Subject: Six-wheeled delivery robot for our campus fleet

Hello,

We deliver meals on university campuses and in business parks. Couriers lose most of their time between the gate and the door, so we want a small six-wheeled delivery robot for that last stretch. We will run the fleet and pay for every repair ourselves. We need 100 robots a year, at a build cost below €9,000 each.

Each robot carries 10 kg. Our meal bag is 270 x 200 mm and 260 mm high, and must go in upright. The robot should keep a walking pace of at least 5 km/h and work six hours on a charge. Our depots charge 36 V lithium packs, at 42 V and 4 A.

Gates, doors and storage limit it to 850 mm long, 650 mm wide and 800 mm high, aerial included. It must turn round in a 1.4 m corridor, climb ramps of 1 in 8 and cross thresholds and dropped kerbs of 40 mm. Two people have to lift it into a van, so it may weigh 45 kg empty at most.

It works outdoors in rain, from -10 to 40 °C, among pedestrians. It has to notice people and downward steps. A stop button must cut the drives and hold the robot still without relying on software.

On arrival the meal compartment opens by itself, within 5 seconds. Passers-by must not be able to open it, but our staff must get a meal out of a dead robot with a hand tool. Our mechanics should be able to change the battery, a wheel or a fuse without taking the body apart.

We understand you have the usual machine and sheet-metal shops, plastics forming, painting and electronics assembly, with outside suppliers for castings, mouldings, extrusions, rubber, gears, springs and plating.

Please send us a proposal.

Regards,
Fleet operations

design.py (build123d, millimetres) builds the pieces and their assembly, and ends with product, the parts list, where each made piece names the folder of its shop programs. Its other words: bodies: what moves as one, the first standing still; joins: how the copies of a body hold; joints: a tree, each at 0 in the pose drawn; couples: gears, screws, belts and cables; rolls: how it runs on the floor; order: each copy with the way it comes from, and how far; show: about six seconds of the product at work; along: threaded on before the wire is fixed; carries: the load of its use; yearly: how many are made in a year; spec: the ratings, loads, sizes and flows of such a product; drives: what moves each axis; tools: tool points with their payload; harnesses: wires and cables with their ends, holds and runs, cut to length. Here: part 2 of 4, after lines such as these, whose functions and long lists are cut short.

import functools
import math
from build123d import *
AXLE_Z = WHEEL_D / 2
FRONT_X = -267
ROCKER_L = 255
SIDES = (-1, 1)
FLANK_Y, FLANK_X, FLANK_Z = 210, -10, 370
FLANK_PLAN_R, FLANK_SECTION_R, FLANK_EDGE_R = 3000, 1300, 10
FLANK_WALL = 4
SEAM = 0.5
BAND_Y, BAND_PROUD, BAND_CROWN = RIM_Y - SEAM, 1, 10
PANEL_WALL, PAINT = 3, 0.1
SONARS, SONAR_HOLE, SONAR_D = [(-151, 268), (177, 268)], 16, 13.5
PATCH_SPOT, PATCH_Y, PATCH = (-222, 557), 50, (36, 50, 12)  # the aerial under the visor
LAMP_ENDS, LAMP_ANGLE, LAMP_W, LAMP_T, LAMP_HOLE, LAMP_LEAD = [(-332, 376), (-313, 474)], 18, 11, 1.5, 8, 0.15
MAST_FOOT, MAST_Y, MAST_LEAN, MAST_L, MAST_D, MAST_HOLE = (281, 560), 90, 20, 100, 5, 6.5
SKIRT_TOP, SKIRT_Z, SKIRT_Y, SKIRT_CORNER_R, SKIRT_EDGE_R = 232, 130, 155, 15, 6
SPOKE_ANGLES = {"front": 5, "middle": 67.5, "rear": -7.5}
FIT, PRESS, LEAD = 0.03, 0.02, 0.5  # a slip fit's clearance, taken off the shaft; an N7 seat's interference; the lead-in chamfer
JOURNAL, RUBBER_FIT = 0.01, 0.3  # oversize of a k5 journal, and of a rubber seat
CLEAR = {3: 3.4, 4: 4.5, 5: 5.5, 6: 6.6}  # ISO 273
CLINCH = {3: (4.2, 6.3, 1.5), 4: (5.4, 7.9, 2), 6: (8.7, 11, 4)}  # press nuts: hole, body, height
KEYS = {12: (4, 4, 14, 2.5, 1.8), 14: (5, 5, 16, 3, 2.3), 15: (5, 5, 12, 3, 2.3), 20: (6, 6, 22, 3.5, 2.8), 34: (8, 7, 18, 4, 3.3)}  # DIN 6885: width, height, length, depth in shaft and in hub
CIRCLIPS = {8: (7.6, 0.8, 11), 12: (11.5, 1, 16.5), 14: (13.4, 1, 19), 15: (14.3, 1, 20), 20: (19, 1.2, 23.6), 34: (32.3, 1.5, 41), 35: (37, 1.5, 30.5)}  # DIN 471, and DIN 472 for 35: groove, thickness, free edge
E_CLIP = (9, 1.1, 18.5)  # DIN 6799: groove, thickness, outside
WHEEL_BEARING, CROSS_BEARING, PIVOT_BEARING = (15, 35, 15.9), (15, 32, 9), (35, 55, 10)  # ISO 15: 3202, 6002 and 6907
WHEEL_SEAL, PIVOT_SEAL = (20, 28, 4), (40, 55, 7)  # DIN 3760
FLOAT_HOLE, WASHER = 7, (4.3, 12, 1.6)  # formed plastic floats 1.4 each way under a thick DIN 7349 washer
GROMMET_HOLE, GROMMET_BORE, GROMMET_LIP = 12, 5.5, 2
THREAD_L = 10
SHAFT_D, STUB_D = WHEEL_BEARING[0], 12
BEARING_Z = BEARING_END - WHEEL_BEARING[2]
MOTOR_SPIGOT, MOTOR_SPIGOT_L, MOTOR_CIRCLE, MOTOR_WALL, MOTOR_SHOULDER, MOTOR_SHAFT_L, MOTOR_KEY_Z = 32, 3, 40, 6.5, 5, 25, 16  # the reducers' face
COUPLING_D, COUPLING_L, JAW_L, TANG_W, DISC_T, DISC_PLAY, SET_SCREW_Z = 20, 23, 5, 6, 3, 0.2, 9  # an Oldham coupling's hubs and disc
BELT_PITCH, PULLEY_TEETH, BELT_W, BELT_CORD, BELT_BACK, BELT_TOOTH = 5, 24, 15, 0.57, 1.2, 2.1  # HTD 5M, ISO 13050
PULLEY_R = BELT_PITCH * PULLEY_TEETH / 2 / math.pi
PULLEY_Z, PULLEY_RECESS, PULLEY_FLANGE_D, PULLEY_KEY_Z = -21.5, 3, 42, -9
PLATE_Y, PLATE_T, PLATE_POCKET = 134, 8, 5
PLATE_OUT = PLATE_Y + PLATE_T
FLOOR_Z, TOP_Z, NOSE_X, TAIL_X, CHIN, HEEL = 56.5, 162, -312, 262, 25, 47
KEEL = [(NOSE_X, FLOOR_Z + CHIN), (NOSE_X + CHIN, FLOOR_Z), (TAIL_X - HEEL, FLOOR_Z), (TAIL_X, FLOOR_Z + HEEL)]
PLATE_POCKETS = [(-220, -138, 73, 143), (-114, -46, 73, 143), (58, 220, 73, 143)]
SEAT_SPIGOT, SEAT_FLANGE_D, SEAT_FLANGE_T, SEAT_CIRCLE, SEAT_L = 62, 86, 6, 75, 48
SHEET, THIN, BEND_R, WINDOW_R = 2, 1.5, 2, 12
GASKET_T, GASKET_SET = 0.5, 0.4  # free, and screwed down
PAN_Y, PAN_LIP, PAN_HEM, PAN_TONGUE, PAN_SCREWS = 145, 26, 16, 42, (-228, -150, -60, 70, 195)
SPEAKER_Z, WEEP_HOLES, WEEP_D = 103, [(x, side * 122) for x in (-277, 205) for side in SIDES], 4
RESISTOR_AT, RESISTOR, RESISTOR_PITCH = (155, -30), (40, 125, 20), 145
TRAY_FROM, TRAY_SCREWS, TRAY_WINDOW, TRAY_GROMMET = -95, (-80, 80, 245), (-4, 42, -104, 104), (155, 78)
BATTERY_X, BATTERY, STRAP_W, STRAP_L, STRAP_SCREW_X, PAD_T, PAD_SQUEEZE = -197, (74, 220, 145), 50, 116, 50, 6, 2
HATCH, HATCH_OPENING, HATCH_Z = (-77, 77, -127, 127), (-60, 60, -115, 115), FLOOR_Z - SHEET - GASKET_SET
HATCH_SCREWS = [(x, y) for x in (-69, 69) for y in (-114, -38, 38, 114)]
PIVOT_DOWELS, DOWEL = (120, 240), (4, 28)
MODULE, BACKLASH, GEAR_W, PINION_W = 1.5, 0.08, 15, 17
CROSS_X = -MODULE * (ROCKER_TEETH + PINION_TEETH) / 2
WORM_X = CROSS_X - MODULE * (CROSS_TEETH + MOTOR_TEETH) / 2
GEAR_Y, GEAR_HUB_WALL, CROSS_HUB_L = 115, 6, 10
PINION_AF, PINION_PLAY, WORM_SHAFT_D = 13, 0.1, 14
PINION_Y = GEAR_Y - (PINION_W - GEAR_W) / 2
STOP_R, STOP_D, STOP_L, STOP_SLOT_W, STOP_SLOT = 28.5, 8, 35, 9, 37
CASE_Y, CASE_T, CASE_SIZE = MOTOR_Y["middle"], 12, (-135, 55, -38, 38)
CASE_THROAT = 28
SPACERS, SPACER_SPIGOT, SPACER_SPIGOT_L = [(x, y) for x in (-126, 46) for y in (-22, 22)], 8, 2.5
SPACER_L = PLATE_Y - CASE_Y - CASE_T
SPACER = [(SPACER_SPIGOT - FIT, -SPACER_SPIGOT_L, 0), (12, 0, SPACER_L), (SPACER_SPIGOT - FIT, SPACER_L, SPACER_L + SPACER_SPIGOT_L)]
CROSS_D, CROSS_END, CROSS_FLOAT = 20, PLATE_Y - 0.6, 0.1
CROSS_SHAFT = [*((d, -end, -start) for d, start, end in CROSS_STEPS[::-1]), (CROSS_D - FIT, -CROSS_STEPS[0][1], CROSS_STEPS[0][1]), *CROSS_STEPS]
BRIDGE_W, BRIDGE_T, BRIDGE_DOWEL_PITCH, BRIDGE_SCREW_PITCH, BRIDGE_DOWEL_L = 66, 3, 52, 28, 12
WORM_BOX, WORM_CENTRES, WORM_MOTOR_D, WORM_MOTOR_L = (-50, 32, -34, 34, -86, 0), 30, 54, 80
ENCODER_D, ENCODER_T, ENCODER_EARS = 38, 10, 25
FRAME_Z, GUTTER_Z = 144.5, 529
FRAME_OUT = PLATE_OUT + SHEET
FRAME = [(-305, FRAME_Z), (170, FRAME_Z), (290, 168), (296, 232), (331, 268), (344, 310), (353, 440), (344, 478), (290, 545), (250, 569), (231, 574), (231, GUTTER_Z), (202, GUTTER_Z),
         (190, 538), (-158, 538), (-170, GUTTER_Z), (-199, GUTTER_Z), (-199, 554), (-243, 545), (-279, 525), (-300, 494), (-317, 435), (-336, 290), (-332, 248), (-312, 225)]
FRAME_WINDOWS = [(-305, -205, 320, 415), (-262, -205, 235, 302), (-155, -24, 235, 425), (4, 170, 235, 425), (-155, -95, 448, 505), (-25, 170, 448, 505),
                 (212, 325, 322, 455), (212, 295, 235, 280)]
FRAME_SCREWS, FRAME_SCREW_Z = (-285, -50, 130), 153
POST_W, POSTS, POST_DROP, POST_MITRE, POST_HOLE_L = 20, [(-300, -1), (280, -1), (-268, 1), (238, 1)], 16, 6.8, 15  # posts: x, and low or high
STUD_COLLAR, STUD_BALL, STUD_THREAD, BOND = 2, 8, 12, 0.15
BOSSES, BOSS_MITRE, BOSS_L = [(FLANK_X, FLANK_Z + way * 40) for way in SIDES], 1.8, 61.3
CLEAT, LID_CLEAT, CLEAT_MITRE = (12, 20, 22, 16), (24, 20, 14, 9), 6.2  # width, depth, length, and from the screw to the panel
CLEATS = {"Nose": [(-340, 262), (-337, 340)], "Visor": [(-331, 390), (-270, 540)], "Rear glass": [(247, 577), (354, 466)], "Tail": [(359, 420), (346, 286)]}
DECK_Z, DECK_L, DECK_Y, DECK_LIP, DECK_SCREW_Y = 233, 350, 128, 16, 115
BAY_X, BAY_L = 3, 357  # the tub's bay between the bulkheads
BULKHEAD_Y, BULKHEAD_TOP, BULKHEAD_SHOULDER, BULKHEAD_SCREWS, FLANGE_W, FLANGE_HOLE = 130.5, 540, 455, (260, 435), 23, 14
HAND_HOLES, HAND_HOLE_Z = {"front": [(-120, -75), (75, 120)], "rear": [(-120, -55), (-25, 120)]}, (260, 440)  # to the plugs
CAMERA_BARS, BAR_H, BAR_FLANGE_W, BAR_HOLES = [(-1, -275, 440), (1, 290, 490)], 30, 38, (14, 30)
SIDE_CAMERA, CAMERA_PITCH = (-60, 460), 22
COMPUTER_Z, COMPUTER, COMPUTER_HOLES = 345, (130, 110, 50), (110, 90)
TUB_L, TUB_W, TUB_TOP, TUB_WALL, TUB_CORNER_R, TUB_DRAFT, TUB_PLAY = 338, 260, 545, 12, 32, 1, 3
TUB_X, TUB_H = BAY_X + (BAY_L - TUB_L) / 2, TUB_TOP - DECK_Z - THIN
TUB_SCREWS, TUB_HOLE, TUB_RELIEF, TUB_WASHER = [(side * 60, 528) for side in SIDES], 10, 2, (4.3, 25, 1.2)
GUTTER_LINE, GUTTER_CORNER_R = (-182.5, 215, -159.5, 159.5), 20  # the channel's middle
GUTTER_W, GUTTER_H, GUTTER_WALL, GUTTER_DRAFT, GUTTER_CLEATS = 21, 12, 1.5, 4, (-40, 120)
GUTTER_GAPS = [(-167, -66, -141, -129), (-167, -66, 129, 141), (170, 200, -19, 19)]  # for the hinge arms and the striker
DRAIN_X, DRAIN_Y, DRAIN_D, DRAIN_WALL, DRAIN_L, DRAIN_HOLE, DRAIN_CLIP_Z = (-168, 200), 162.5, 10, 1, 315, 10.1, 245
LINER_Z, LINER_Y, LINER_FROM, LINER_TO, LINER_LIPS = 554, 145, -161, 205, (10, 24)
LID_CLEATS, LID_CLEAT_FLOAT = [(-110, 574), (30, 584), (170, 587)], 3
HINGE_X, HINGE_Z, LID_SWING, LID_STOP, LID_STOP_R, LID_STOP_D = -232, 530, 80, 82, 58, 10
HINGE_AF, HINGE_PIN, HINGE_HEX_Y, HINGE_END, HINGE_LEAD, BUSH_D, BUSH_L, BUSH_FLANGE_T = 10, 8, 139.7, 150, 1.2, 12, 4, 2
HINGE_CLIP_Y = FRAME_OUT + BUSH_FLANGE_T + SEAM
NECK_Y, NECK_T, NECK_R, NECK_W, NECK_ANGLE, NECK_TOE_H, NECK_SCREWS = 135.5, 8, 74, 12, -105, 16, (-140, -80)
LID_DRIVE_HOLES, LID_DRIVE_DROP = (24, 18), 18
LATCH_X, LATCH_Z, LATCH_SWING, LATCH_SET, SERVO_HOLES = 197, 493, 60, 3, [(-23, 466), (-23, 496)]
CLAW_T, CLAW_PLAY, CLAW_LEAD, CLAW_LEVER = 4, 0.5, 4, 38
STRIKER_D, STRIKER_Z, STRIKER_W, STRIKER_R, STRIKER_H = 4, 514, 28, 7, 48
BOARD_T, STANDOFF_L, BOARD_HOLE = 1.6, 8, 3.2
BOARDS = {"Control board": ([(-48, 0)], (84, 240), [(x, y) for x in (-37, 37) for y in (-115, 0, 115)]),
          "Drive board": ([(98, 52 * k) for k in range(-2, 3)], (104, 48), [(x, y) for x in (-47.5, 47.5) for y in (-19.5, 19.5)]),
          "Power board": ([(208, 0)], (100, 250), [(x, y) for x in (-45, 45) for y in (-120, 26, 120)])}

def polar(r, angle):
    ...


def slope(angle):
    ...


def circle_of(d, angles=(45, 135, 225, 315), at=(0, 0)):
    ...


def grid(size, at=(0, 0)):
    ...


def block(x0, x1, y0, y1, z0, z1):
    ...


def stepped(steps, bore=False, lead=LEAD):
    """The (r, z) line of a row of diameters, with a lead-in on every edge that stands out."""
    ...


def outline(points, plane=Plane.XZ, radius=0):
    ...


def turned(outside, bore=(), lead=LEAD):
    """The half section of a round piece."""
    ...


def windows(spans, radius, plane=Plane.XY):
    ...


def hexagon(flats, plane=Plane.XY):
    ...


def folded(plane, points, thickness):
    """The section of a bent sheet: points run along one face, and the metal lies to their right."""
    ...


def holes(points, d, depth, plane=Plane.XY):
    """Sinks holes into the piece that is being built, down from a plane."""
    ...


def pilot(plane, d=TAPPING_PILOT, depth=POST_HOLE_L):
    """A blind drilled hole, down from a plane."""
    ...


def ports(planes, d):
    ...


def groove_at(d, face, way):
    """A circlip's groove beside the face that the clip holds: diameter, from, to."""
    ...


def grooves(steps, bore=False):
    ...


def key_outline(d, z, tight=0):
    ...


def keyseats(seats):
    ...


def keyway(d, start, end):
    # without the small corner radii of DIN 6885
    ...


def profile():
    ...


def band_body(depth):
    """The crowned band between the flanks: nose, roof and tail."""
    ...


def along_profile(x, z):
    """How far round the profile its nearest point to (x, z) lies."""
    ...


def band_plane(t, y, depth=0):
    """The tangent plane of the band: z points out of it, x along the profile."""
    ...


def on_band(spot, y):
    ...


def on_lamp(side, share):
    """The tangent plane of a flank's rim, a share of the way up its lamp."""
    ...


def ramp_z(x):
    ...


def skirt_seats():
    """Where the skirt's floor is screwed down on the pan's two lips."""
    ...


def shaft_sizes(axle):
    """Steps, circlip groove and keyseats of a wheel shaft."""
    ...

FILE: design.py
CROSS_GEAR_ENDS = (-GEAR_W / 2 - CROSS_HUB_L, GEAR_W / 2)
CROSS_GROOVES = [groove_at(d, z, side) for side, end in zip(SIDES, CROSS_GEAR_ENDS) for d, z in ((CROSS_D, end), (STUB_D, side * (PINION_Y + PINION_W)))]
CROSS_KEYS = [(CROSS_D, -CROSS_HUB_L / 2)]


def make_cross_shaft():
    with BuildPart() as shaft:
        revolve(turned(CROSS_SHAFT), Axis.Z)
        for side in SIDES:
            with BuildSketch(Plane.XY.offset(side * PINION_Y)):
                Circle(SHAFT_D)
                add(hexagon(PINION_AF - PINION_PLAY), mode=Mode.SUBTRACT)
            extrude(amount=side * PINION_W, mode=Mode.SUBTRACT)
        grooves(CROSS_GROOVES)
        keyseats(CROSS_KEYS)
    return shaft.part


CASE_MOTORS = [(0, 0), (WORM_X, 0)]
CROSS_SEAT = (CROSS_BEARING[1] - PRESS, CROSS_BEARING[2])
CASE_SCREWS = [p for motor in CASE_MOTORS for p in circle_of(MOTOR_CIRCLE, at=motor)]
CASE_STOPS = [(0, side * STOP_R) for side in SIDES]
CASE_EARS = [(CROSS_X, side * ENCODER_EARS) for side in SIDES]
BRIDGE_DOWELS, BRIDGE_SCREWS = (grid((pitch, 2 * CASE_Y + CASE_T), (CROSS_X, 0)) for pitch in (BRIDGE_DOWEL_PITCH, BRIDGE_SCREW_PITCH))


def case_edges(pitch):
    """A pair of holes for the bridge in both long edges, so that one plate serves on either side."""
    return [Plane((x, y, CASE_T / 2), (1, 0, 0), (0, y, 0)) for x, y in grid((pitch, 2 * CASE_SIZE[3]), (CROSS_X, 0))]


def make_motor_plate():
    """z = 0 is its inner face, which the motors are bolted to."""
    inner, outer = Plane((0, 0, 0), (1, 0, 0), (0, 0, -1)), Plane.XY.offset(CASE_T)
    with BuildPart() as plate:
        extrude(windows([CASE_SIZE], 10), CASE_T)
        holes([*CASE_MOTORS, (CROSS_X, 0)], CASE_THROAT, CASE_T, inner)
        holes(CASE_MOTORS, MOTOR_SPIGOT, MOTOR_SPIGOT_L + 0.5, inner)
        holes([(CROSS_X, 0)], *CROSS_SEAT, inner)
        holes(CASE_SCREWS, CLEAR[5], CASE_T, inner)
        holes(CASE_SCREWS, 9.5, CASE_T - MOTOR_WALL, outer)
        holes(SPACERS, 5, CASE_T, inner)
        holes(SPACERS, SPACER_SPIGOT, SPACER_SPIGOT_L + 0.5, outer)
        holes(CASE_STOPS, STOP_D - PRESS, CASE_T, inner)
        holes(CASE_EARS, 3, CASE_T, inner)
        for edge in case_edges(BRIDGE_SCREW_PITCH):
            holes([(0, 0)], 4, THREAD_L, edge)
        for edge in case_edges(BRIDGE_DOWEL_PITCH):
            pilot(edge, DOWEL[0] - PRESS, BRIDGE_DOWEL_L)
    return plate.part


def make_case_bridge():
    """Dowelled to both motor plates, it sets their spacing and keeps the cross shaft's bearings in line."""
    top = Plane.XY.offset(BRIDGE_T)
    with BuildPart() as bridge:
        with BuildSketch(Pos(CROSS_X, 0)):
            RectangleRounded(BRIDGE_W, 2 * (CASE_Y + CASE_T), 4)
        extrude(amount=BRIDGE_T)
        holes(BRIDGE_SCREWS, CLEAR[4], BRIDGE_T, top)
        holes(BRIDGE_DOWELS, DOWEL[0] + FIT, BRIDGE_T, top)
    return bridge.part


def make_spacer():
    with BuildPart() as spacer:
        revolve(turned(SPACER), Axis.Z)
        holes([(0, 0)], CLEAR[5], 2 * SPACER_L, Plane.XY.offset(SPACER[-1][2]))
    return spacer.part


# ---- Chassis
PLATE_AXLES = [(FRONT_X, AXLE_Z), (0, AXLE_Z)]
PLATE_SPACERS = [(x, AXLE_Z + y) for x, y in SPACERS]


def side_plate_outline():
    return outline([(NOSE_X, TOP_Z), *KEEL, (TAIL_X, TOP_Z)], Plane.XY, 4)


def make_left_side_plate():
    """x and y are the robot's x and z; z = 0 is the inner face."""
    outer = Plane.XY.offset(PLATE_T)
    with BuildPart() as plate:
        extrude(side_plate_outline(), PLATE_T)
        extrude(windows(PLATE_POCKETS, 10), PLATE_POCKET, mode=Mode.SUBTRACT)
        holes(PLATE_AXLES, SEAT_SPIGOT, PLATE_T, outer)
        holes([p for axle in PLATE_AXLES for p in circle_of(SEAT_CIRCLE, at=axle)], 5, PLATE_T, outer)
        holes(PLATE_SPACERS, CLEAR[5], PLATE_T, outer)
        holes(PLATE_SPACERS, SPACER_SPIGOT, SPACER_SPIGOT_L + 0.5, Plane.XY.offset(SPACER_SPIGOT_L + 0.5))
        holes([(x, FRAME_SCREW_Z) for x in FRAME_SCREWS], CLEAR[6], PLATE_T, outer)
        holes([(x, PLATE_T / 2) for x in PAN_SCREWS], 4, THREAD_L, Plane.XZ.offset(-FLOOR_Z))
        holes([(PLATE_T / 2, x) for x in TRAY_SCREWS], 4, THREAD_L, Plane.ZX.offset(TOP_Z))
    return plate.part


def make_right_side_plate():
    return mirror(make_left_side_plate(), Plane.XZ)


EDGE_Y = PLATE_Y + PLATE_T / 2
PAN_HOLES = [(x, side * EDGE_Y) for x in PAN_SCREWS for side in SIDES]
STRAP_HOLES = [(end * STRAP_SCREW_X, 0) for end in SIDES]
RESISTOR_SCREWS = [(RESISTOR_AT[0], RESISTOR_AT[1] + end * RESISTOR_PITCH / 2) for end in SIDES]


def make_pan():
    lip, end, hatch = SKIRT_Z - SHEET, TAIL_X + PAN_LIP, Plane((BATTERY_X, 0, FLOOR_Z), (1, 0, 0))
    with BuildPart() as pan:
        extrude(folded(Plane.XZ, [(NOSE_X + PAN_LIP, lip), (NOSE_X, lip), *KEEL, (TAIL_X, ramp_z(TAIL_X)), (end, ramp_z(end))], SHEET), PAN_Y, both=True)
        with Locations(*[(NOSE_X, side * (PLATE_Y + 9.5), lip + 7) for side in SIDES]):
            Box(3 * PAN_LIP, 20, 20, mode=Mode.SUBTRACT)
        extrude(windows([(NOSE_X + PAN_HEM, 0, *sorted((side * PAN_TONGUE, side * 2 * PAN_Y))) for side in SIDES], 3, Plane.XY.offset(lip)), SHEET, mode=Mode.SUBTRACT)
        holes(PAN_HOLES + RESISTOR_SCREWS, CLEAR[4], SHEET, Plane.XY.offset(FLOOR_Z))
        extrude(windows([HATCH_OPENING], 5, hatch), -SHEET, mode=Mode.SUBTRACT)
        holes(HATCH_SCREWS, CLINCH[4][0], SHEET, hatch)
        ports(skirt_seats(), CLINCH[4][0])
        holes(WEEP_HOLES, WEEP_D, SHEET, Plane.XY.offset(FLOOR_Z))
        holes([(0, SPEAKER_Z), *circle_of(16, range(0, 360, 60), (0, SPEAKER_Z))], 4, SHEET, Plane.YZ.offset(NOSE_X))
    return pan.part


def board_holes():
    return [(x + u, y + v) for middles, _, spots in BOARDS.values() for x, y in middles for u, v in spots]


def make_tray():
    with BuildPart() as tray:
        extrude(windows([(TRAY_FROM, TAIL_X, SEAM - PLATE_OUT, PLATE_OUT - SEAM)], 4), SHEET)
        extrude(windows([TRAY_WINDOW], WINDOW_R), SHEET, mode=Mode.SUBTRACT)
        with BuildSketch():
            with Locations(*[(x, side * (EDGE_Y + 5)) for x in TRAY_SCREWS for side in SIDES]):
                SlotCenterToCenter(10, CLEAR[4], rotation=90)
        extrude(amount=SHEET, mode=Mode.SUBTRACT)
        holes(board_holes(), CLINCH[3][0], SHEET, Plane.XY.offset(SHEET))
        holes([TRAY_GROMMET], GROMMET_HOLE, SHEET, Plane.XY.offset(SHEET))
    return tray.part


def make_battery_hatch():
    with BuildPart() as hatch:
        extrude(windows([HATCH], 8), THIN)
        holes(HATCH_SCREWS + STRAP_HOLES, CLEAR[4], THIN, Plane.XY.offset(THIN))
    return hatch.part


def make_hatch_gasket():
    with BuildPart() as gasket:
        extrude(windows([HATCH], 8), GASKET_T)
        extrude(windows([HATCH_OPENING], 5), GASKET_T, mode=Mode.SUBTRACT)
        holes(HATCH_SCREWS, CLEAR[4], GASKET_T, Plane.XY.offset(GASKET_T))
    return gasket.part


def make_battery_tray():
    half = BATTERY[1] / 2 + SEAM
    with BuildPart() as tray:
        extrude(folded(Plane.YZ, [(-half, 18), (-half, THIN), (half, THIN), (half, 18)], THIN), STRAP_L / 2, both=True)
        holes(STRAP_HOLES, CLEAR[4], THIN, Plane.XY.offset(THIN))
    return tray.part


def make_battery_strap():
    half, top, foot = BATTERY[0] / 2 + SEAM, BATTERY[2] + PAD_T - PAD_SQUEEZE, STRAP_L / 2
    with BuildPart() as strap:
        extrude(folded(Plane.XZ, [(foot, 0), (half, 0), (half, top), (-half, top), (-half, 0), (-foot, 0)], SHEET), STRAP_W / 2, both=True)
        holes(STRAP_HOLES, CLINCH[4][0], SHEET, Plane.XY.offset(SHEET))
    return strap.part


def make_battery_pad():
    with BuildPart() as pad:
        with BuildSketch():
            RectangleRounded(BATTERY[0] - 10, STRAP_W, 2)
        extrude(amount=PAD_T)
    return pad.part


def bare_board(name):
    _, size, spots = BOARDS[name]
    with BuildPart() as board:
        with BuildSketch():
            Rectangle(*size)
        extrude(amount=BOARD_T)
        holes(spots, BOARD_HOLE, BOARD_T, Plane.XY.offset(BOARD_T))
    return board.part


def make_control_board():
    return bare_board("Control board")


def make_drive_board():
    return bare_board("Drive board")


def make_power_board():
    return bare_board("Power board")


# ---- Body frame
def post_spots():
    """Four places near the corners where the flank's inside lies equally far from the frame."""
    spots = []
    for x, way in POSTS:
        across = math.hypot(FLANK_PLAN_R - FLANK_WALL - POST_DROP, x - FLANK_X) - FLANK_PLAN_R + FLANK_SECTION_R
        spots.append((x, FLANK_Z + way * math.sqrt((FLANK_SECTION_R - FLANK_WALL) ** 2 - across**2)))
    return spots


def cleat_plane(spot, side, size=CLEAT, wall=PLATE_OUT):
    """A cleat lies against a wall, and spans a short chord of its panel's inside."""
    t, half, y = along_profile(*spot), size[0] / 2 / profile().length, side * (wall - size[1] / 2)
    a, b = (band_plane(t + way * half, y, PANEL_WALL + 0.06).origin for way in SIDES)
    out = (b - a).cross(Vector(0, 1, 0)).normalized()
    return Plane((a + b) / 2 - out * size[3], (b - a) * side, out)


def cleat_screws(spots, *kind):
    return [(p.X, p.Z) for p in (cleat_plane(spot, 1, *kind).origin for spot in spots)]


CAMERA_HOLES = [(side * CAMERA_PITCH / 2, 0) for side in SIDES]
GUTTER_SCREWS = [(x, GUTTER_Z - CLEAT[2] + CLEAT[3]) for x in GUTTER_CLEATS]


def lid_stop():
    """Where a screw's head meets the hinge arm's spoke, if the lid is forced past its swing."""
    x, z = polar(LID_STOP_R, NECK_ANGLE + LID_STOP + math.degrees(math.asin((NECK_W + LID_STOP_D) / 2 / LID_STOP_R)))
    return HINGE_X + x, HINGE_Z + z


def make_body_frame():
    """x and y are the robot's x and z."""
    top = Plane.XY.offset(SHEET)
    with BuildPart() as frame:
        extrude(outline(FRAME, Plane.XY, 5), SHEET)
        extrude(windows(FRAME_WINDOWS, WINDOW_R), SHEET, mode=Mode.SUBTRACT)
        holes([(x, FRAME_SCREW_Z) for x in FRAME_SCREWS] + [lid_stop()], CLINCH[6][0], SHEET, top)
        holes(bulkhead_screws(-1) + bulkhead_screws(1), CLEAR[4], SHEET, top)
        holes([(x - end * back, z) for end, x, z in CAMERA_BARS for back in BAR_HOLES], CLEAR[4], SHEET, top)
        holes(cleat_screws(sum(CLEATS.values(), [])) + BOSSES + GUTTER_SCREWS, FLOAT_HOLE, SHEET, top)
        holes(post_spots(), GROMMET_HOLE, SHEET, top)
        holes([(SIDE_CAMERA[0] + x, SIDE_CAMERA[1]) for x, _ in CAMERA_HOLES], CLEAR[3], SHEET, top)
        holes([(HINGE_X, HINGE_Z)], BUSH_D, SHEET, top)
    return frame.part


def bulkhead(end, top):
    """x = 0 is the face toward the tub; the side flanges turn away from it, and the deck's ledge toward it."""
    foot = DECK_Z + 10
    extrude(folded(Plane.XZ, [(-FLANGE_W, DECK_Z), (0, DECK_Z), (0, top)], THIN), BULKHEAD_Y, both=True)
    extrude(folded(Plane.XY.offset(foot), [(FLANGE_W, -PLATE_OUT), (0, -PLATE_OUT), (0, PLATE_OUT), (FLANGE_W, PLATE_OUT)], THIN), BULKHEAD_SHOULDER - foot)
    extrude(windows([span + HAND_HOLE_Z for span in HAND_HOLES[end]], WINDOW_R, Plane.YZ), THIN, mode=Mode.SUBTRACT)
    holes([(FLANGE_HOLE, z) for z in BULKHEAD_SCREWS], CLINCH[4][0], 2 * PLATE_OUT, Plane.XZ.offset(PLATE_OUT))
    holes([(-FLANGE_HOLE, side * DECK_SCREW_Y) for side in SIDES], CLINCH[4][0], THIN, Plane.XY.offset(DECK_Z))


FRONT_BULKHEAD_HOLES = grid(COMPUTER_HOLES, (0, COMPUTER_Z)) + grid(LID_DRIVE_HOLES, (0, HINGE_Z - LID_DRIVE_DROP))


def make_front_bulkhead():
    with BuildPart() as wall:
        bulkhead("front", GUTTER_Z - SEAM)
        holes(FRONT_BULKHEAD_HOLES, CLEAR[4], THIN, Plane.YZ.offset(THIN))
    return wall.part


def make_rear_bulkhead():
    """The latch is set to the striker's height in two slots."""
    with BuildPart() as wall:
        bulkhead("rear", BULKHEAD_TOP)
        holes(TUB_SCREWS, CLINCH[4][0], THIN, Plane.YZ.offset(THIN))
        with BuildSketch(Plane.YZ):
            with Locations(*SERVO_HOLES):
                SlotCenterToCenter(LATCH_SET, CLEAR[3], rotation=90)
        extrude(amount=THIN, mode=Mode.SUBTRACT)
    return wall.part


DECK_HOLES = grid((BAY_L - 2 * FLANGE_HOLE, 2 * DECK_SCREW_Y))


def make_deck():
    with BuildPart() as deck:
        extrude(folded(Plane.YZ, [(DECK_Y, DECK_LIP), (DECK_Y, 0), (-DECK_Y, 0), (-DECK_Y, DECK_LIP)], THIN), DECK_L / 2, both=True)
        holes(DECK_HOLES, CLEAR[4], THIN, Plane.XY.offset(THIN))
    return deck.part


def make_camera_bar():
    """x = 0 is the face that carries the camera."""
    with BuildPart() as bar:
        extrude(folded(Plane.XY, [(-BAR_FLANGE_W, PLATE_OUT), (0, PLATE_OUT), (0, -PLATE_OUT), (-BAR_FLANGE_W, -PLATE_OUT)], THIN), BAR_H / 2, both=True)
        holes([(-back, 0) for back in BAR_HOLES], CLINCH[4][0], 2 * PLATE_OUT, Plane.XZ.offset(PLATE_OUT))
        holes(CAMERA_HOLES, CLEAR[3], THIN, Plane.YZ)
    return bar.part


# ---- Tub, lid and latch
TUB_HOLES, TUB_RELIEFS = ([(y, z - DECK_Z - THIN) for y, z in spots] for spots in (TUB_SCREWS, SERVO_HOLES))


def tub_plan(depth, z=0):
    with BuildSketch(Plane.XY.offset(z)) as plan:
        RectangleRounded(TUB_L - 2 * depth, TUB_W - 2 * depth, TUB_CORNER_R - depth)
    return plan.sketch


def tub_body(depth):
    with BuildPart() as body:
        loft([tub_plan(depth + (TUB_H - depth) * slope(TUB_DRAFT), depth), tub_plan(depth, TUB_H)], ruled=True)
        fillet(body.edges().group_by(Axis.Z)[0], TUB_WALL + 4 - depth)
    return body.part


def make_tub():
    with BuildPart() as tub:
        add(tub_body(0))
        add(tub_body(TUB_WALL), mode=Mode.SUBTRACT)
        holes(TUB_HOLES, TUB_HOLE, 2 * TUB_WALL, Plane.YZ.offset(TUB_L / 2))
        for y, z in TUB_RELIEFS:  # over the latch's screws
            pilot(Plane((TUB_L / 2, y, z), z_dir=(1, 0, 0)), TUB_HOLE, TUB_RELIEF)
    return tub.part


def make_lid_seal():
    """A soft lip, 13 high when free and folded to 9: it follows a rim that lies 3 high or low, and takes about 16 N in all."""
    foot, tip = -1.5, TUB_TOP - LINER_Z - RUBBER_FIT
    with BuildPart() as seal:
        loft([tub_plan(5, tip), tub_plan(13, foot)], ruled=True)
        loft([tub_plan(6.6, tip), tub_plan(14.6, foot)], ruled=True, mode=Mode.SUBTRACT)
        extrude(tub_plan(8), foot)
        extrude(tub_plan(17), foot, mode=Mode.SUBTRACT)
    return seal.part


LINER_HOLES = [(x, side * NECK_Y) for x in NECK_SCREWS for side in SIDES]
STRIKER_HOLES = [(LATCH_X, side * STRIKER_W / 2) for side in SIDES]


def under_roof(start, end, y, gap, floor):
    """Trims upright flanges to the roof's inside, in arcs."""
    first, last = along_profile(start - 3, 566), along_profile(end + 3, 585)
    roof = [band_plane(first + (last - first) * share, y, PANEL_WALL + gap).origin for share in (0, 0.12, 0.25, 0.42, 0.6, 0.72, 0.84, 0.92, 1)]
    roof = [(p.X, p.Z - floor) for p in roof]
    with BuildSketch(Plane.XZ) as above:
        with BuildLine():
            for k in range(0, len(roof) - 1, 2):
                ThreePointArc(*roof[k:k + 3])
            Polyline(roof[-1], (roof[-1][0], 70), (roof[0][0], 70), roof[0])
        make_face()
    extrude(above.sketch, BAND_Y, both=True, mode=Mode.SUBTRACT)


def make_lid_liner():
    """It shuts the tub. The lid's cleats are screwed to its side flanges through slots, in which the lid can grow."""
    start, end = LINER_FROM + 5, LINER_TO - 5
    with BuildPart() as liner:
        extrude(folded(Plane.YZ.offset(start), [(LINER_Y, 45), (LINER_Y, 0), (-LINER_Y, 0), (-LINER_Y, 45)], THIN), end - start)
        under_roof(start, end, LINER_Y, 1, LINER_Z)
        with BuildSketch(Plane.XZ):
            with Locations(*[(x, z - LINER_Z) for x, z in cleat_screws(LID_CLEATS, LID_CLEAT, LINER_Y - THIN)]):
                SlotCenterToCenter(LID_CLEAT_FLOAT, CLEAR[4])
        extrude(amount=BAND_Y, both=True, mode=Mode.SUBTRACT)
        extrude(folded(Plane.XZ, [(LINER_TO, LINER_LIPS[1]), (LINER_TO, 0), (LINER_FROM, 0), (LINER_FROM, LINER_LIPS[0])], THIN), LINER_Y - 5, both=True)
        holes(LINER_HOLES + STRIKER_HOLES, CLEAR[4], THIN, Plane.XY.offset(THIN))
    return liner.part


def gutter_plan(grow, z):
    x0, x1, y0, y1 = GUTTER_LINE
    return windows([(x0 - grow, x1 + grow, y0 - grow, y1 + grow)], GUTTER_CORNER_R + grow, Plane.XY.offset(z))


def gutter_body(depth, top):
    """All that lies over the wet face or less than depth under it, up to top; z = 0 is the channel's floor."""
    half, land, flare = GUTTER_W / 2 + depth * (1 - slope(GUTTER_DRAFT)), GUTTER_H - depth, slope(GUTTER_DRAFT)
    with BuildPart() as body:
        loft([gutter_plan(half, -depth), gutter_plan(half + (top + depth) * flare, top)], ruled=True)
        loft([gutter_plan(-half, -depth), gutter_plan(-half - GUTTER_H * flare, land)], ruled=True, mode=Mode.SUBTRACT)
        for z, radius in ((-depth, GUTTER_WALL + depth), (land, 2 * GUTTER_WALL - depth)):
            fillet(body.edges().filter_by_position(Axis.Z, z - 0.01, z + 0.01), radius)
    return body.part


def gutter_opening():
    with BuildSketch() as opening:
        add(tub_plan(-TUB_PLAY).moved(Pos(TUB_X, 0)))
        add(windows(GUTTER_GAPS, 3.5))
    return opening.sketch


DRAINS = [(x, side * DRAIN_Y) for side in SIDES for x in DRAIN_X]


def make_gutter():
    """A seamless channel under all four gaps of the lid, drained at each corner. Tub, hinge arms and striker pass through its raised inner land."""
    with BuildPart() as gutter:
        add(gutter_body(GUTTER_WALL, GUTTER_H))
        add(gutter_body(0, GUTTER_H + 5), mode=Mode.SUBTRACT)
        extrude(gutter_opening(), 2 * GUTTER_H, mode=Mode.SUBTRACT)
        holes(DRAINS, DRAIN_HOLE, 2 * GUTTER_WALL, Plane.XY.offset(GUTTER_WALL))
    return gutter.part


def make_drain_tube():
    """It ends outside the skirt, below its rim."""
    return make_ring(DRAIN_D - 2 * DRAIN_WALL, DRAIN_D, DRAIN_L, 0)


def neck_outline():
    top, toe, inside = LINER_Z - HINGE_Z, NECK_SCREWS[-1] - HINGE_X + 10, NECK_R - NECK_W / 2
    with BuildSketch() as neck:
        Circle(NECK_R + NECK_W / 2)
        Circle(inside, mode=Mode.SUBTRACT)
        Polygon((0, 0), polar(2 * NECK_R, NECK_ANGLE), (2 * NECK_R, -2 * NECK_R), (2 * NECK_R, top), (inside, top), (inside, 0), align=None, mode=Mode.INTERSECT)
        SlotCenterPoint(polar(NECK_R / 2, NECK_ANGLE), polar(NECK_R, NECK_ANGLE), NECK_W)
        Circle(HINGE_AF + 2)
        with Locations((inside, top)):
            Rectangle(toe - inside, NECK_TOE_H, align=(Align.MIN, Align.MAX))
    return neck.sketch


def make_hinge_arm():
    """A goose neck, which lifts the lid clear of the visor and passes under the gutter."""
    with BuildPart() as arm:
        extrude(neck_outline(), NECK_T)
        extrude(hexagon(HINGE_AF + 2 * FIT), NECK_T, mode=Mode.SUBTRACT)
        revolve(outline([(0, 0), *stepped([(HINGE_AF - 0.5, 0, NECK_T)], True, 1.25), (0, NECK_T)]), Axis.Z, mode=Mode.SUBTRACT)
        holes([(NECK_T / 2, x - HINGE_X) for x in NECK_SCREWS], 4, THREAD_L + 1, Plane.ZX.offset(LINER_Z - HINGE_Z))
    return arm.part


HINGE_SHAFT = [(HINGE_PIN - 2 * FIT, -HINGE_END, -HINGE_HEX_Y), (HINGE_AF + 2, -HINGE_HEX_Y, HINGE_HEX_Y), (HINGE_PIN - 2 * FIT, HINGE_HEX_Y, HINGE_END)]
HINGE_GROOVES = [groove_at(HINGE_PIN, side * HINGE_CLIP_Y, side) for side in SIDES]
NECK_CLIP_Y = NECK_Y - NECK_T / 2
NECK_GROOVES = [(E_CLIP[0], *sorted((side * NECK_CLIP_Y, side * (NECK_CLIP_Y - E_CLIP[1] - 0.2)))) for side in SIDES]


def make_hinge_shaft():
    with BuildPart() as shaft:
        with BuildSketch():
            RegularPolygon(HINGE_AF / 2, 6, major_radius=False)
        extrude(amount=HINGE_END, both=True)
        revolve(turned(HINGE_SHAFT, lead=HINGE_LEAD), Axis.Z, mode=Mode.INTERSECT)
        grooves(HINGE_GROOVES + NECK_GROOVES)
    return shaft.part


def make_striker():
    with BuildPart() as striker:
        with BuildLine(Plane.YZ) as path:
            FilletPolyline((-STRIKER_W / 2, STRIKER_H), (-STRIKER_W / 2, 0), (STRIKER_W / 2, 0), (STRIKER_W / 2, STRIKER_H), radius=STRIKER_R)
        with BuildSketch(Plane((0, -STRIKER_W / 2, STRIKER_H))):
            Circle(STRIKER_D / 2)
        sweep(path=path.line)
    return striker.part


def make_claw():
    """Without power, a thumb on its lever turns the servo back, and the lid lifts against its motor's slip clutch."""
    under = STRIKER_Z - LATCH_Z + STRIKER_D / 2 + CLAW_PLAY
    hook = [(11, under + 8), (-6, under + 8), (-9.5, under + CLAW_LEAD), (-2.5, under), (3, under), (3, 12), (-8, 8)]
    with BuildPart() as claw:
        extrude(outline([(-8, -8), (CLAW_LEVER, -8), (CLAW_LEVER, 0), (11, 0), *hook], Plane.XY, 1.5), CLAW_T)
        with BuildSketch():
            Circle(4.05)
            Rectangle(6.1, 10, mode=Mode.INTERSECT)
        extrude(amount=CLAW_T, mode=Mode.SUBTRACT)
    return claw.part


# ---- Standard parts
def round_part(outside, bore=(), lead=0.3):
    with BuildPart() as part:
        revolve(turned(outside, bore, lead), Axis.Z)
    return part.part


def make_ring(bore, outside, width, lead=0.3):
    return round_part([(outside, 0, width)], [(bore, 0, width)], lead)

def make_screw(name):
    standard, size = name.split()
    d, length = map(float, size.lstrip("M").split("x"))
    head, height, key = {"ISO4762": {3: (5.5, 3, 2.5), 4: (7, 4, 3), 5: (8.5, 5, 4), 6: (10, 6, 5)}, "ISO7380": {3: (5.7, 1.65, 2), 4: (7.6, 2.2, 2.5), 6: (10.5, 3.3, 4)}, "TAPPING": {4.2: (8, 3.5, 2.5)}}[standard][d]
    crown = [(head / 2, 0.9 * height), (0.45 * head, height)] if standard == "ISO4762" else [(head / 2, 0.15 * height), (0.42 * head, 0.6 * height), (0.27 * head, height)]
    tip = [(0.4, -length), (d / 2, 0.8 * d - length)] if standard == "TAPPING" else [(0.38 * d, -length), (d / 2, 0.12 * d - length)]
    with BuildPart() as screw:
        revolve(outline([(0, -length), *tip, (d / 2, 0), (head / 2, 0), *crown, (0, height)]), Axis.Z)
        with BuildSketch(Plane.XY.offset(height)):
            RegularPolygon(key / 2, 6, major_radius=False)
        extrude(amount=-0.55 * height, mode=Mode.SUBTRACT)
    return screw.part


def make_set_screw():
    with BuildPart() as screw:
        revolve(turned([(4, -4, 0)]), Axis.Z)
        with BuildSketch():
            RegularPolygon(1, 6, major_radius=False)
        extrude(amount=-1.5, mode=Mode.SUBTRACT)
    return screw.part


def make_nut(d, flats, height):
    with BuildPart() as nut:
        with BuildSketch():
            RegularPolygon(flats / 2, 6, major_radius=False)
            Circle(d / 2, mode=Mode.SUBTRACT)
        extrude(amount=height)
    return nut.part


def make_press_nut(d):
    shank, body, height = CLINCH[d]
    return round_part([(shank, -0.9, 0), (body, 0, height)], [(d, -0.9, height)], 0)


TIE_W, TIE_H = 13, 3.5
SET_SCREW_SEAT = Plane((-COUPLING_D / 2 + FIT / 2, 0, SET_SCREW_Z), (0, 1, 0), (-1, 0, 0))


def make_tie_mount():
    """The cable lies along x, and the tie passes under the bridge."""
    with BuildPart() as mount:
        add([block(-w / 2, w / 2, -w / 2, w / 2, 0, h) for w, h in ((TIE_W, 1.2), (6, TIE_H))])
        add(block(-1.6, 1.6, -TIE_W, TIE_W, 1.2, TIE_H - 1), mode=Mode.SUBTRACT)
    return mount.part


def make_grommet():
    """The sheet lies between z = 0 and its tapered lip."""
    bore, seat = GROMMET_BORE / 2, GROMMET_HOLE / 2 + RUBBER_FIT / 2
    with BuildPart() as grommet:
        revolve(outline([(bore, GROMMET_LIP), (9, GROMMET_LIP), (9, 0), (seat, 0), (seat, -SHEET), (7, -SHEET), (5.5, -SHEET - GROMMET_LIP), (bore, -SHEET - GROMMET_LIP)]), Axis.Z)
    return grommet.part


def make_ball_stud():
    neck, grip, ball = GROMMET_BORE / 2 + RUBBER_FIT / 2, STUD_COLLAR + SHEET + 2 * GROMMET_LIP, STUD_BALL / 2
    with BuildPart() as stud:
        revolve(outline([(0, -STUD_THREAD), (0.4, -STUD_THREAD), (2.1, 3 - STUD_THREAD), (2.1, 0), (neck, 0), (neck, grip + 1), (0, grip + 1)]), Axis.Z)
        extrude(hexagon(12), STUD_COLLAR)
        with Locations((0, 0, grip + math.sqrt(ball**2 - neck**2))):
            Sphere(ball)
    return stud.part


def make_pipe_clip():
    """The pipe lies along y."""
    reach = DRAIN_Y - FRAME_OUT
    with BuildPart() as clip:
        with BuildSketch(Plane.XZ):
            Rectangle(18, 2, align=(Align.CENTER, Align.MIN))
            Rectangle(4, reach, align=(Align.CENTER, Align.MIN))
            with Locations((0, reach)):
                Circle(DRAIN_D / 2 + 1.5)
                Circle(DRAIN_D / 2, mode=Mode.SUBTRACT)
                Rectangle(0.8 * DRAIN_D, DRAIN_D, align=(Align.CENTER, Align.MIN), mode=Mode.SUBTRACT)
        extrude(amount=6, both=True)
    return clip.part


def make_e_clip():
    groove, thickness, outside = E_CLIP
    with BuildPart() as clip:
        add(make_ring(groove, outside, thickness, 0))
        add(block(0, outside, -0.42 * groove, 0.42 * groove, 0, thickness), mode=Mode.SUBTRACT)
    return clip.part


def make_edge_strip(span):
    """It lines a window that cables pass through."""
    x0, x1, y0, y1 = span
    grown = lambda by, z: windows([(x0 - by, x1 + by, y0 - by, y1 + by)], WINDOW_R + by, Plane.XY.offset(z))
    with BuildPart() as strip:
        extrude(grown(2.5, -1), SHEET + 2)
        extrude(grown(3, 0), SHEET, mode=Mode.SUBTRACT)
        extrude(grown(0, 0), SHEET)
        extrude(grown(-1, -1), SHEET + 2, mode=Mode.SUBTRACT)
    return strip.part


def make_key(d):
    with BuildPart() as key:
        extrude(key_outline(d, 0), KEYS[d][1])
    return key.part


def make_circlip(d):
    groove, thickness, edge = CIRCLIPS[d]
    with BuildPart() as clip:
        add(make_ring(*sorted((groove, edge)), thickness, 0))
        add(block(-d, 0, -1, 1, 0, thickness), mode=Mode.SUBTRACT)
    return clip.part


def make_inner_ring(bore, outside, width):
    return make_ring(bore, bore + 0.32 * (outside - bore), width)


def make_outer_ring(bore, outside, width):
    """With its balls and seals, which stand back from both faces."""
    seal, land = (bore + 0.33 * (outside - bore)) / 2, (bore + 0.7 * (outside - bore)) / 2
    face = [(seal, 0.3), (land, 0.3), (land, 0), (outside / 2 - 0.3, 0), (outside / 2, 0.3)]
    with BuildPart() as part:
        revolve(outline(face + [(r, width - z) for r, z in face[::-1]]), Axis.Z)
    return part.part


def make_lip_seal(bore, outside, width):
    lip, case = bore / 2, (outside + RUBBER_FIT) / 2
    with BuildPart() as seal:
        revolve(outline([(case, 0), (case, width), (lip + 0.8, width), (lip, 1.2), (lip, 0.6), (lip + 1, 0.6), (lip + 1.8, width - 1.2), (case - 1.2, width - 1.2), (case - 1.2, 0)]), Axis.Z)
    return seal.part


def make_coupling_hub():
    """z = 0 is its back. Its slot is flared, so that it finds the disc's tang blind."""
    half, floor = TANG_W / 2, COUPLING_L - JAW_L
    with BuildPart() as hub:
        revolve(turned([(COUPLING_D, 0, COUPLING_L)], [(STUB_D, 0, COUPLING_L)]), Axis.Z)
        keyway(STUB_D, 0, COUPLING_L)
        wall = [(half, floor), (half, COUPLING_L - 1), (half + 1, COUPLING_L)]
        extrude(outline(wall + [(-y, z) for y, z in wall[::-1]], Plane.YZ), COUPLING_D, both=True, mode=Mode.SUBTRACT)
        holes([(0, 0)], 4, COUPLING_D / 2, SET_SCREW_SEAT)
    return hub.part


def make_coupling_disc():
    """It floats between the hubs on two crossed tangs, and takes up 0.4 between the shafts."""
    half, tip = TANG_W / 2 - FIT, DISC_T / 2 + JAW_L
    flank = [(half, 0), (half, tip - LEAD), (half - LEAD, tip)]
    with BuildPart() as disc:
        for plane, way in ((Plane.YZ, 1), (Plane.XZ, -1)):
            extrude(outline([(side * u, way * z) for side in SIDES for u, z in flank[::side]], plane), COUPLING_D, both=True)
        Box(2 * COUPLING_D, 2 * COUPLING_D, DISC_T)
        Cylinder(COUPLING_D / 2, 2 * tip, mode=Mode.INTERSECT)
    return disc.part


def make_pulley():
    tips, width, length = PULLEY_R - BELT_CORD, BELT_W + 1, BEARING_Z - PULLEY_Z
    with BuildPart() as pulley:
        revolve(turned([(PULLEY_FLANGE_D, 0, 1), (2 * tips, 1, 1 + width), (PULLEY_FLANGE_D, 1 + width, 2 + width), (WHEEL_SEAL[0] + 3, 2 + width, length)],
                       [(24, 0, PULLEY_RECESS), (SHAFT_D, PULLEY_RECESS, length)], 0.3), Axis.Z)
        with BuildSketch(Plane.XY.offset(1)):
            with PolarLocations(tips, PULLEY_TEETH):
                SlotOverall(2 * BELT_TOOTH + 0.2, 3.2)
        extrude(amount=width, mode=Mode.SUBTRACT)
        keyway(SHAFT_D, 0, length)
    return pulley.part


def make_belt():
    land, step = PULLEY_R - BELT_CORD, 360 / PULLEY_TEETH
    with BuildPart() as belt:
        with BuildSketch():
            SlotCenterPoint((ROCKER_L / 2, 0), (ROCKER_L, 0), 2 * (PULLEY_R + BELT_BACK))
            SlotCenterPoint((ROCKER_L / 2, 0), (ROCKER_L, 0), 2 * land, mode=Mode.SUBTRACT)
            middle = land - BELT_TOOTH + 1.5
            wrapped = [polar(middle, 90 + step * (k + 0.5)) for k in range(PULLEY_TEETH // 2)]
            straight = [(BELT_PITCH * (k + 0.5), side * middle) for k in range(ROCKER_L // BELT_PITCH) for side in SIDES]
            with Locations(*wrapped, *[(ROCKER_L - x, y) for x, y in wrapped], *straight):
                Circle(1.5)
        extrude(amount=BELT_W)
    return belt.part


# ---- Bought units: a motor's z = 0 is its mounting face
GLAND_D, GLAND_L = 10, 4
WORM_GLAND = (WORM_MOTOR_D / 2 - WORM_CENTRES + GLAND_L, 48, WORM_BOX[4] / 2)


def gland_tip(steps):
    return 0, steps[0][0] / 2 + GLAND_L, steps[0][1] + 6


def gland(tip, way):
    add(Solid.make_cylinder(GLAND_D / 2, 2 * GLAND_L, Plane(tip, z_dir=-Vector(way))))


def make_wheel_motor(steps):
    with BuildPart() as motor:
        gland(gland_tip(steps), (0, 1, 0))
        revolve(turned([*steps, (MOTOR_SPIGOT - FIT, 0, MOTOR_SPIGOT_L)]), Axis.Z)
        grooves([(steps[-1][0] - 1, z, z + 1) for z in (steps[0][1] + 12, -36)])
        holes([(0, 0)], SHAFT_D + 0.1, 20, Plane.XY.offset(MOTOR_SPIGOT_L))
        holes(circle_of(MOTOR_CIRCLE), 5, THREAD_L + 1)
    return motor.part


def make_motor_output():
    with BuildPart() as output:
        revolve(turned([(SHAFT_D, MOTOR_SPIGOT_L - 19.9, MOTOR_SHOULDER), (STUB_D - FIT, MOTOR_SHOULDER, MOTOR_SHAFT_L)]), Axis.Z)
        extrude(key_outline(STUB_D, MOTOR_KEY_Z), KEYS[STUB_D][1])
    return output.part


def make_rocker_motor():
    """The nut on its spigot sets the torque limiter, which lets a blow on the rear wheels slip past the worm."""
    with BuildPart() as motor:
        add(block(*WORM_BOX))
        fillet(motor.edges().filter_by(Axis.Z), 8)
        with BuildSketch(Plane.ZX.offset(WORM_BOX[3] - 8)):
            with Locations((WORM_BOX[4] / 2, -WORM_CENTRES)):
                Circle(WORM_MOTOR_D / 2)
        extrude(amount=WORM_MOTOR_L + 8)
        gland(WORM_GLAND, (1, 0, 0))
        revolve(turned([(MOTOR_SPIGOT - FIT, -1, MOTOR_SPIGOT_L)]), Axis.Z)
        extrude(hexagon(17), MOTOR_SPIGOT_L + 6)
        holes(circle_of(MOTOR_CIRCLE), 5, THREAD_L + 1)
        holes([(0, 0)], WORM_SHAFT_D + 4.1, 40, Plane.YX.offset(-WORM_BOX[4]))
    return motor.part


def make_rocker_motor_output():
    """z = 0 is the middle of its pinion."""
    with BuildPart() as output:
        revolve(turned([(WORM_SHAFT_D - FIT, -PINION_W / 2 - 3, PINION_W / 2), (WORM_SHAFT_D + 4, PINION_W / 2, CASE_Y + WORM_BOX[4] + 39.9)]), Axis.Z)
        grooves([groove_at(WORM_SHAFT_D, -PINION_W / 2, -1)])
        extrude(key_outline(WORM_SHAFT_D, 0), KEYS[WORM_SHAFT_D][1])
    return output.part


def make_encoder():
    with BuildPart() as encoder:
        with BuildSketch():
            SlotCenterToCenter(2 * ENCODER_EARS, 9, rotation=90)
        extrude(amount=2)
        revolve(turned([(ENCODER_D, 0, ENCODER_T)]), Axis.Z)
        holes([(0, 0)], CROSS_D + 6.2, ENCODER_T, Plane.XY.offset(ENCODER_T))
        holes([(0, y) for _, y in CASE_EARS], CLEAR[3], 2, Plane.XY.offset(2))
    return encoder.part


def cased(size, radius, spots=(), d=3):
    """A unit's case on z = 0, with the tapped holes in its back."""
    extrude(windows([(-size[0] / 2, size[0] / 2, -size[1] / 2, size[1] / 2)], radius), size[2])
    if spots:
        holes(spots, d, 8, Plane.XY.offset(8))


def sockets(mouths):
    """Recesses for plugs: the middle of each mouth, and its size."""
    for at, size in mouths:
        add(block(*[at[k] + side * size[k] / 2 for k in range(3) for side in SIDES]), mode=Mode.SUBTRACT)


BATTERY_SOCKET = (-25, -70, BATTERY[2])


def make_battery():
    with BuildPart() as battery:
        Box(*BATTERY, align=(Align.CENTER, Align.CENTER, Align.MIN))
        fillet(battery.edges(), 4)
        sockets([(BATTERY_SOCKET, (7, 14.4, 16.4))])
    return battery.part


COMPUTER_PORTS = {"left camera": ((65, 30, 20), "USB-A"), "rear camera": ((65, 0, 20), "USB-A"), "right camera": ((-65, 30, 20), "USB-A"), "aerial": ((-65, 0, 20), "SMA"),
                  "depth camera": ((40, 55, 20), "USB-A"), "GNSS": ((-42, 55, 28), "SMA"), "Wi-Fi": ((-55, 55, 28), "SMA"),
                  "power": ((-12, -55, 20), "JST VH 2"), "link": ((12, -55, 20), "JST PH 3")}
PLUGS = {"USB-A": (12.6, 5.2, 12.2), "SMA": (6.4, 6.4, 4.2), "JST VH 2": (8.3, 8.9, 7.2), "JST PH 3": (8.2, 4.9, 4.7)}  # across, thick, deep


def make_computer():
    with BuildPart() as computer:
        cased(COMPUTER, 5, grid(COMPUTER_HOLES), 4)
        with Locations((0, 0, COMPUTER[2])):
            with GridLocations(8, 1, 15, 1):
                Box(5, COMPUTER[1], 28, mode=Mode.SUBTRACT)
        for at, plug in COMPUTER_PORTS.values():
            across, thick, deep = PLUGS[plug]
            sockets([(at, (2 * deep, across, thick) if abs(at[0]) == COMPUTER[0] / 2 else (across, 2 * deep, thick))])
    return computer.part


def patch_seat():
    return band_plane(along_profile(*PATCH_SPOT), PATCH_Y, PANEL_WALL).offset(-PATCH[2])


def make_patch_aerial():
    """Its adhesive foam pad takes the visor's curve."""
    with BuildPart() as aerial:
        with BuildSketch(patch_seat()):
            RectangleRounded(*PATCH[:2], 5)
        extrude(amount=PATCH[2] + 2)
        add(band_body(PANEL_WALL + 0.06), mode=Mode.INTERSECT)
    return aerial.part


RESISTOR_LEAD = (10, RESISTOR[1] / 2, 14)


def make_brake_resistor():
    with BuildPart() as resistor:
        cased(RESISTOR, 2)
        cased((RESISTOR[0], RESISTOR_PITCH + 15, THIN), 2)
        holes([(0, end * RESISTOR_PITCH / 2) for end in SIDES], CLEAR[4], THIN, Plane.XY.offset(THIN))
    return resistor.part


def make_camera():
    with BuildPart() as camera:
        cased((30, 30, 20), 3, CAMERA_HOLES)
        revolve(turned([(14, 19, 30), (18, 30, 36)]), Axis.Z)
    return camera.part


def make_depth_camera():
    with BuildPart() as camera:
        cased((90, 25, 25), 10, CAMERA_HOLES)
        holes([(x, 0) for x in (-32, -18, 2, 32)], 9, 1, Plane.XY.offset(25))
    return camera.part


SONAR_L, DROP_L, LAMP_STUB, MAST_STUD, SPEAKER_L = 22, 24, 9, 14, 14
BUTTON_L, SWITCH_L, INLET_L = 36, 34, 20


def make_drop_sensor():
    with BuildPart() as sensor:
        revolve(turned([(8, -DROP_L, 0), (12, 0, 3)], lead=0.3), Axis.Z)
        sockets([((0, 0, -DROP_L), (6.2, 3.6, 6.4))])
    return sensor.part


def make_sonar():
    with BuildPart() as sonar:
        revolve(turned([(20, -SONAR_L, -8), (SONAR_D, -8, 0)]), Axis.Z)
        sockets([((0, 0, -SONAR_L), (10.2, 4.9, 9.4))])
    return sonar.part


def make_left_lamp():
    with BuildPart() as lamp:
        for share, width in ((0, 0.4), (0.04, 0.8), (0.12, 1), (0.3, 1), (0.5, 1), (0.7, 1), (0.88, 1), (0.96, 0.8), (1, 0.4)):
            seat = on_lamp(-1, share)
            with BuildSketch(Plane(seat.origin + seat.z_dir * LAMP_T / 2, seat.y_dir, seat.x_dir)):
                Rectangle(LAMP_W * width, LAMP_T)
        loft()
        with BuildSketch(on_lamp(-1, LAMP_LEAD).offset(LAMP_T / 2)):
            Circle(LAMP_HOLE / 2 - SEAM)
        extrude(amount=-LAMP_STUB - LAMP_T / 2)
        with BuildSketch(on_lamp(-1, LAMP_LEAD).offset(-LAMP_STUB)):
            Rectangle(4.7, 3.6)
        extrude(amount=3.2, mode=Mode.SUBTRACT)
    return lamp.part


def make_right_lamp():
    return mirror(make_left_lamp(), Plane.XZ)


def mast_rod():
    """Where the rod leaves its knuckle, in the mast's own frame."""
    foot = on_band(MAST_FOOT, MAST_Y)
    up, back = polar(1, MAST_LEAN)
    return Plane((0, 0, 5), z_dir=foot.to_local_coords(foot.origin + Vector(back, 0, up)))


def make_mast():
    with BuildPart() as mast:
        revolve(outline([(0, -MAST_STUD), (3, -MAST_STUD), (3, 0), (7, 0), (7, 2), (4.5, 8), (0, 8)]), Axis.Z)
        with BuildSketch(mast_rod()):
            Circle(MAST_D / 2)
        extrude(amount=MAST_L)
    return mast.part


def make_main_switch():
    with BuildPart() as switch:
        revolve(turned([(22, -SWITCH_L, 0), (32, 0, 4)]), Axis.Z)
        with BuildSketch(Plane.XY.offset(4)):
            SlotOverall(28, 7)
        extrude(amount=10)
    return switch.part


LID_DRIVE_BACK = BAY_X - BAY_L / 2 - THIN - HINGE_X
LID_MOTOR_X, LID_MOTOR_END = 19, -80


def make_lid_motor():
    """Its output lies on z, and its foot is bolted to the bulkhead under the gutter."""
    with BuildPart() as motor:
        extrude(windows([(-17, 35, -23, 17), (20, LID_DRIVE_BACK, -33, -3)], 3), 18, both=True)
        with BuildSketch(Plane.XZ):
            with Locations((LID_MOTOR_X, 0)):
                Circle(15.5)
        extrude(amount=-LID_MOTOR_END)
        holes([(0, 0)], 18.1, 36, Plane.XY.offset(18))
        sockets([((LID_MOTOR_X, LID_MOTOR_END, 0), (4.9, 9.4, 12.2))])
        holes(grid(LID_DRIVE_HOLES[::-1], (-LID_DRIVE_DROP, 0)), 4, 8, Plane.YZ.offset(LID_DRIVE_BACK))
    return motor.part


def make_lid_motor_output():
    with BuildPart() as output:
        with BuildSketch():
            Circle(9)
            RegularPolygon(HINGE_AF / 2 + FIT, 6, major_radius=False, mode=Mode.SUBTRACT)
        extrude(amount=19, both=True)
    return output.part


SERVO_BACK = BAY_X + BAY_L / 2 + THIN - LATCH_X
SERVO_SOCKET = (0, -35, 23)
SERVO_TAPS = [(z - LATCH_Z, -y) for y, z in SERVO_HOLES]


def make_latch_servo():
    with BuildPart() as servo:
        extrude(windows([(SERVO_BACK, -SERVO_BACK, -35, 11)], 2, Plane.XY.offset(6)), 34)
        holes([(0, 0)], 12.1, 6, Plane.XY.offset(12))
        sockets([(SERVO_SOCKET, (4.9, 9.4, 10.2))])
        holes(SERVO_TAPS, 3, 8, Plane.YZ.offset(SERVO_BACK + 8))
    return servo.part


def make_latch_servo_output():
    with BuildPart() as output:
        revolve(turned([(12, CLAW_T / 2, 11.9)], lead=0.3), Axis.Z)
        with BuildSketch(Plane.XY.offset(CLAW_T / 2)):
            Circle(4)
            Rectangle(6, 10, mode=Mode.INTERSECT)
        extrude(amount=0.2 - CLAW_T)
        holes([(0, 0)], 3, 9, Plane.XY.offset(7))
    return output.part


# ---- Where each copy lies, what it moves with, and the order in which it is put in
PLACES, BODIES, JOINS, NAMED = {}, {"frame": []}, [], {}
HAND = {-1: "left", 1: "right"}
AXLES = {"front": FRONT_X, "middle": 0, "rear": ROCKER_L}
UP, DOWN = (0, 0, 1), (0, 0, -1)
FLIP = Rot(180, 0, 0)
# Machine screws and nuts are set with thread locker, which is not listed among the joins
SCREWS = {"Button screw M3x6": "ISO7380 M3x6", "Button screw M3x8": "ISO7380 M3x8", "Button screw M4x6": "ISO7380 M4x6", "Button screw M4x8": "ISO7380 M4x8",
          "Button screw M4x10": "ISO7380 M4x10", "Button screw M6x12": "ISO7380 M6x12", "Button screw M4x20": "ISO7380 M4x20", "Cap screw M4x12": "ISO4762 M4x12",
          "Cap screw M4x35": "ISO4762 M4x35", "Cap screw M5x12": "ISO4762 M5x12", "Cap screw M5x16": "ISO4762 M5x16", "Cap screw M5x45": "ISO4762 M5x45",
          "Cap screw M6x8": "ISO4762 M6x8", "Cap screw M6x14": "ISO4762 M6x14", "Tapping screw": "TAPPING 4.2x13"}


def axial(side, x, y, z=AXLE_Z, spin=0):
    """A frame whose z points out of that side of the robot; spin is as seen from the left."""
    return Location(Plane((x, side * y, z), (1, 0, 0), (0, side, 0))) * Rot(0, 0, -side * spin)


def lift(z):
    return Pos(0, 0, z)


def way_of(place, way=UP):
    """A direction of a frame, in the robot's."""
    return [round(v, 5) for v in (place * Pos(*way)).position - place.position]


def copy_of(piece, place, body="frame"):
    PLACES.setdefault(piece, []).append(place)
    name = f"{piece}-{len(PLACES[piece])}"
    BODIES.setdefault(body, []).append(name)
    return name


class Bench:
    """A sub-assembly. Places and ways are given in its own frame."""

    def __init__(self, name, frame=Location(), body="frame"):
        self.name, self.frame, self.body, self.steps = name, frame, body, []

    def step(self, names, way, travel):
        self.steps.append({"put": names, "from": way, "travel": travel} if self.steps else {"put": names})

    def put_all(self, piece, places, way=UP, travel=60, body=None, join=None):
        names = [copy_of(piece, self.frame * place, body or self.body) for place in places]
        self.step(names, way_of(self.frame, tuple(way)), travel)
        JOINS.extend([name, *join] for name in names if join)
        return names

    def put(self, piece, place=Location(), way=UP, travel=60, body=None, join=None):
        return self.put_all(piece, [place], way, travel, body, join)[0]

    def unit(self, fixed, moving, place, body, way=UP, travel=60, turned_by=Location()):
        """The fixed and the moving part of a bought unit."""
        names = [copy_of(fixed, self.frame * place, self.body), copy_of(moving, self.frame * place * turned_by, body)]
        self.step(names, way_of(self.frame, way), travel)
        return names

    def bearing(self, size, place, seat, body, way):
        outer, inner = self.unit(f"Bearing {size} outer", f"Bearing {size} inner", place, body, way)
        JOINS.append([outer, seat, "press"])
        return inner

    def screws(self, piece, face, points=((0, 0),), travel=25, **more):
        """Screws, nuts or pins that come down the z of a face."""
        return self.put_all(piece, [face * Pos(*p) for p in points], way_of(face), travel, **more)

    def key(self, d, place, shaft, body=None):
        self.put(f"Key {KEYS[d][0]}", place, way_of(place, (1, 0, 0)), 10, body, (shaft, "press"))

    def circlip(self, d, face, body=None, travel=30):
        """It lies on a face, and comes down that face's z."""
        self.put(f"Circlip {d}", face, way_of(face), travel, body)

    def strip(self, piece, place, sheet):
        """A strip that is worked on round an edge."""
        name = copy_of(piece, self.frame * place)
        self.steps.append({"put": [name], "in_place": "wound"})  # bent and pressed on bit by bit
        JOINS.append([name, sheet, "glue"])

    def detour(self, *path):
        """The last step takes several straight moves, counted from its place outward."""
        self.steps[-1] = {"put": self.steps[-1]["put"], "path": [list(move) for move in path]}

    def take(self, other, way=UP, travel=150):
        self.steps.append({"group": other.name, "steps": other.steps})
        self.steps.append({"put": ["@" + other.name], "from": way_of(self.frame, tuple(way)), "travel": travel})


def coupling_hub(bench, place, wheel):
    bench.screws("Coupling hub", place, travel=40, body=wheel)
    bench.screws("Set screw", place * SET_SCREW_SEAT.location, travel=8, body=wheel)


def wheel_coupling(side, axle):
    """Where the coupling's hub lies on a wheel shaft."""
    return Rot(0, 0, -side * SPOKE_ANGLES[axle]) * lift(shaft_sizes(axle)[0][0][2]) * FLIP
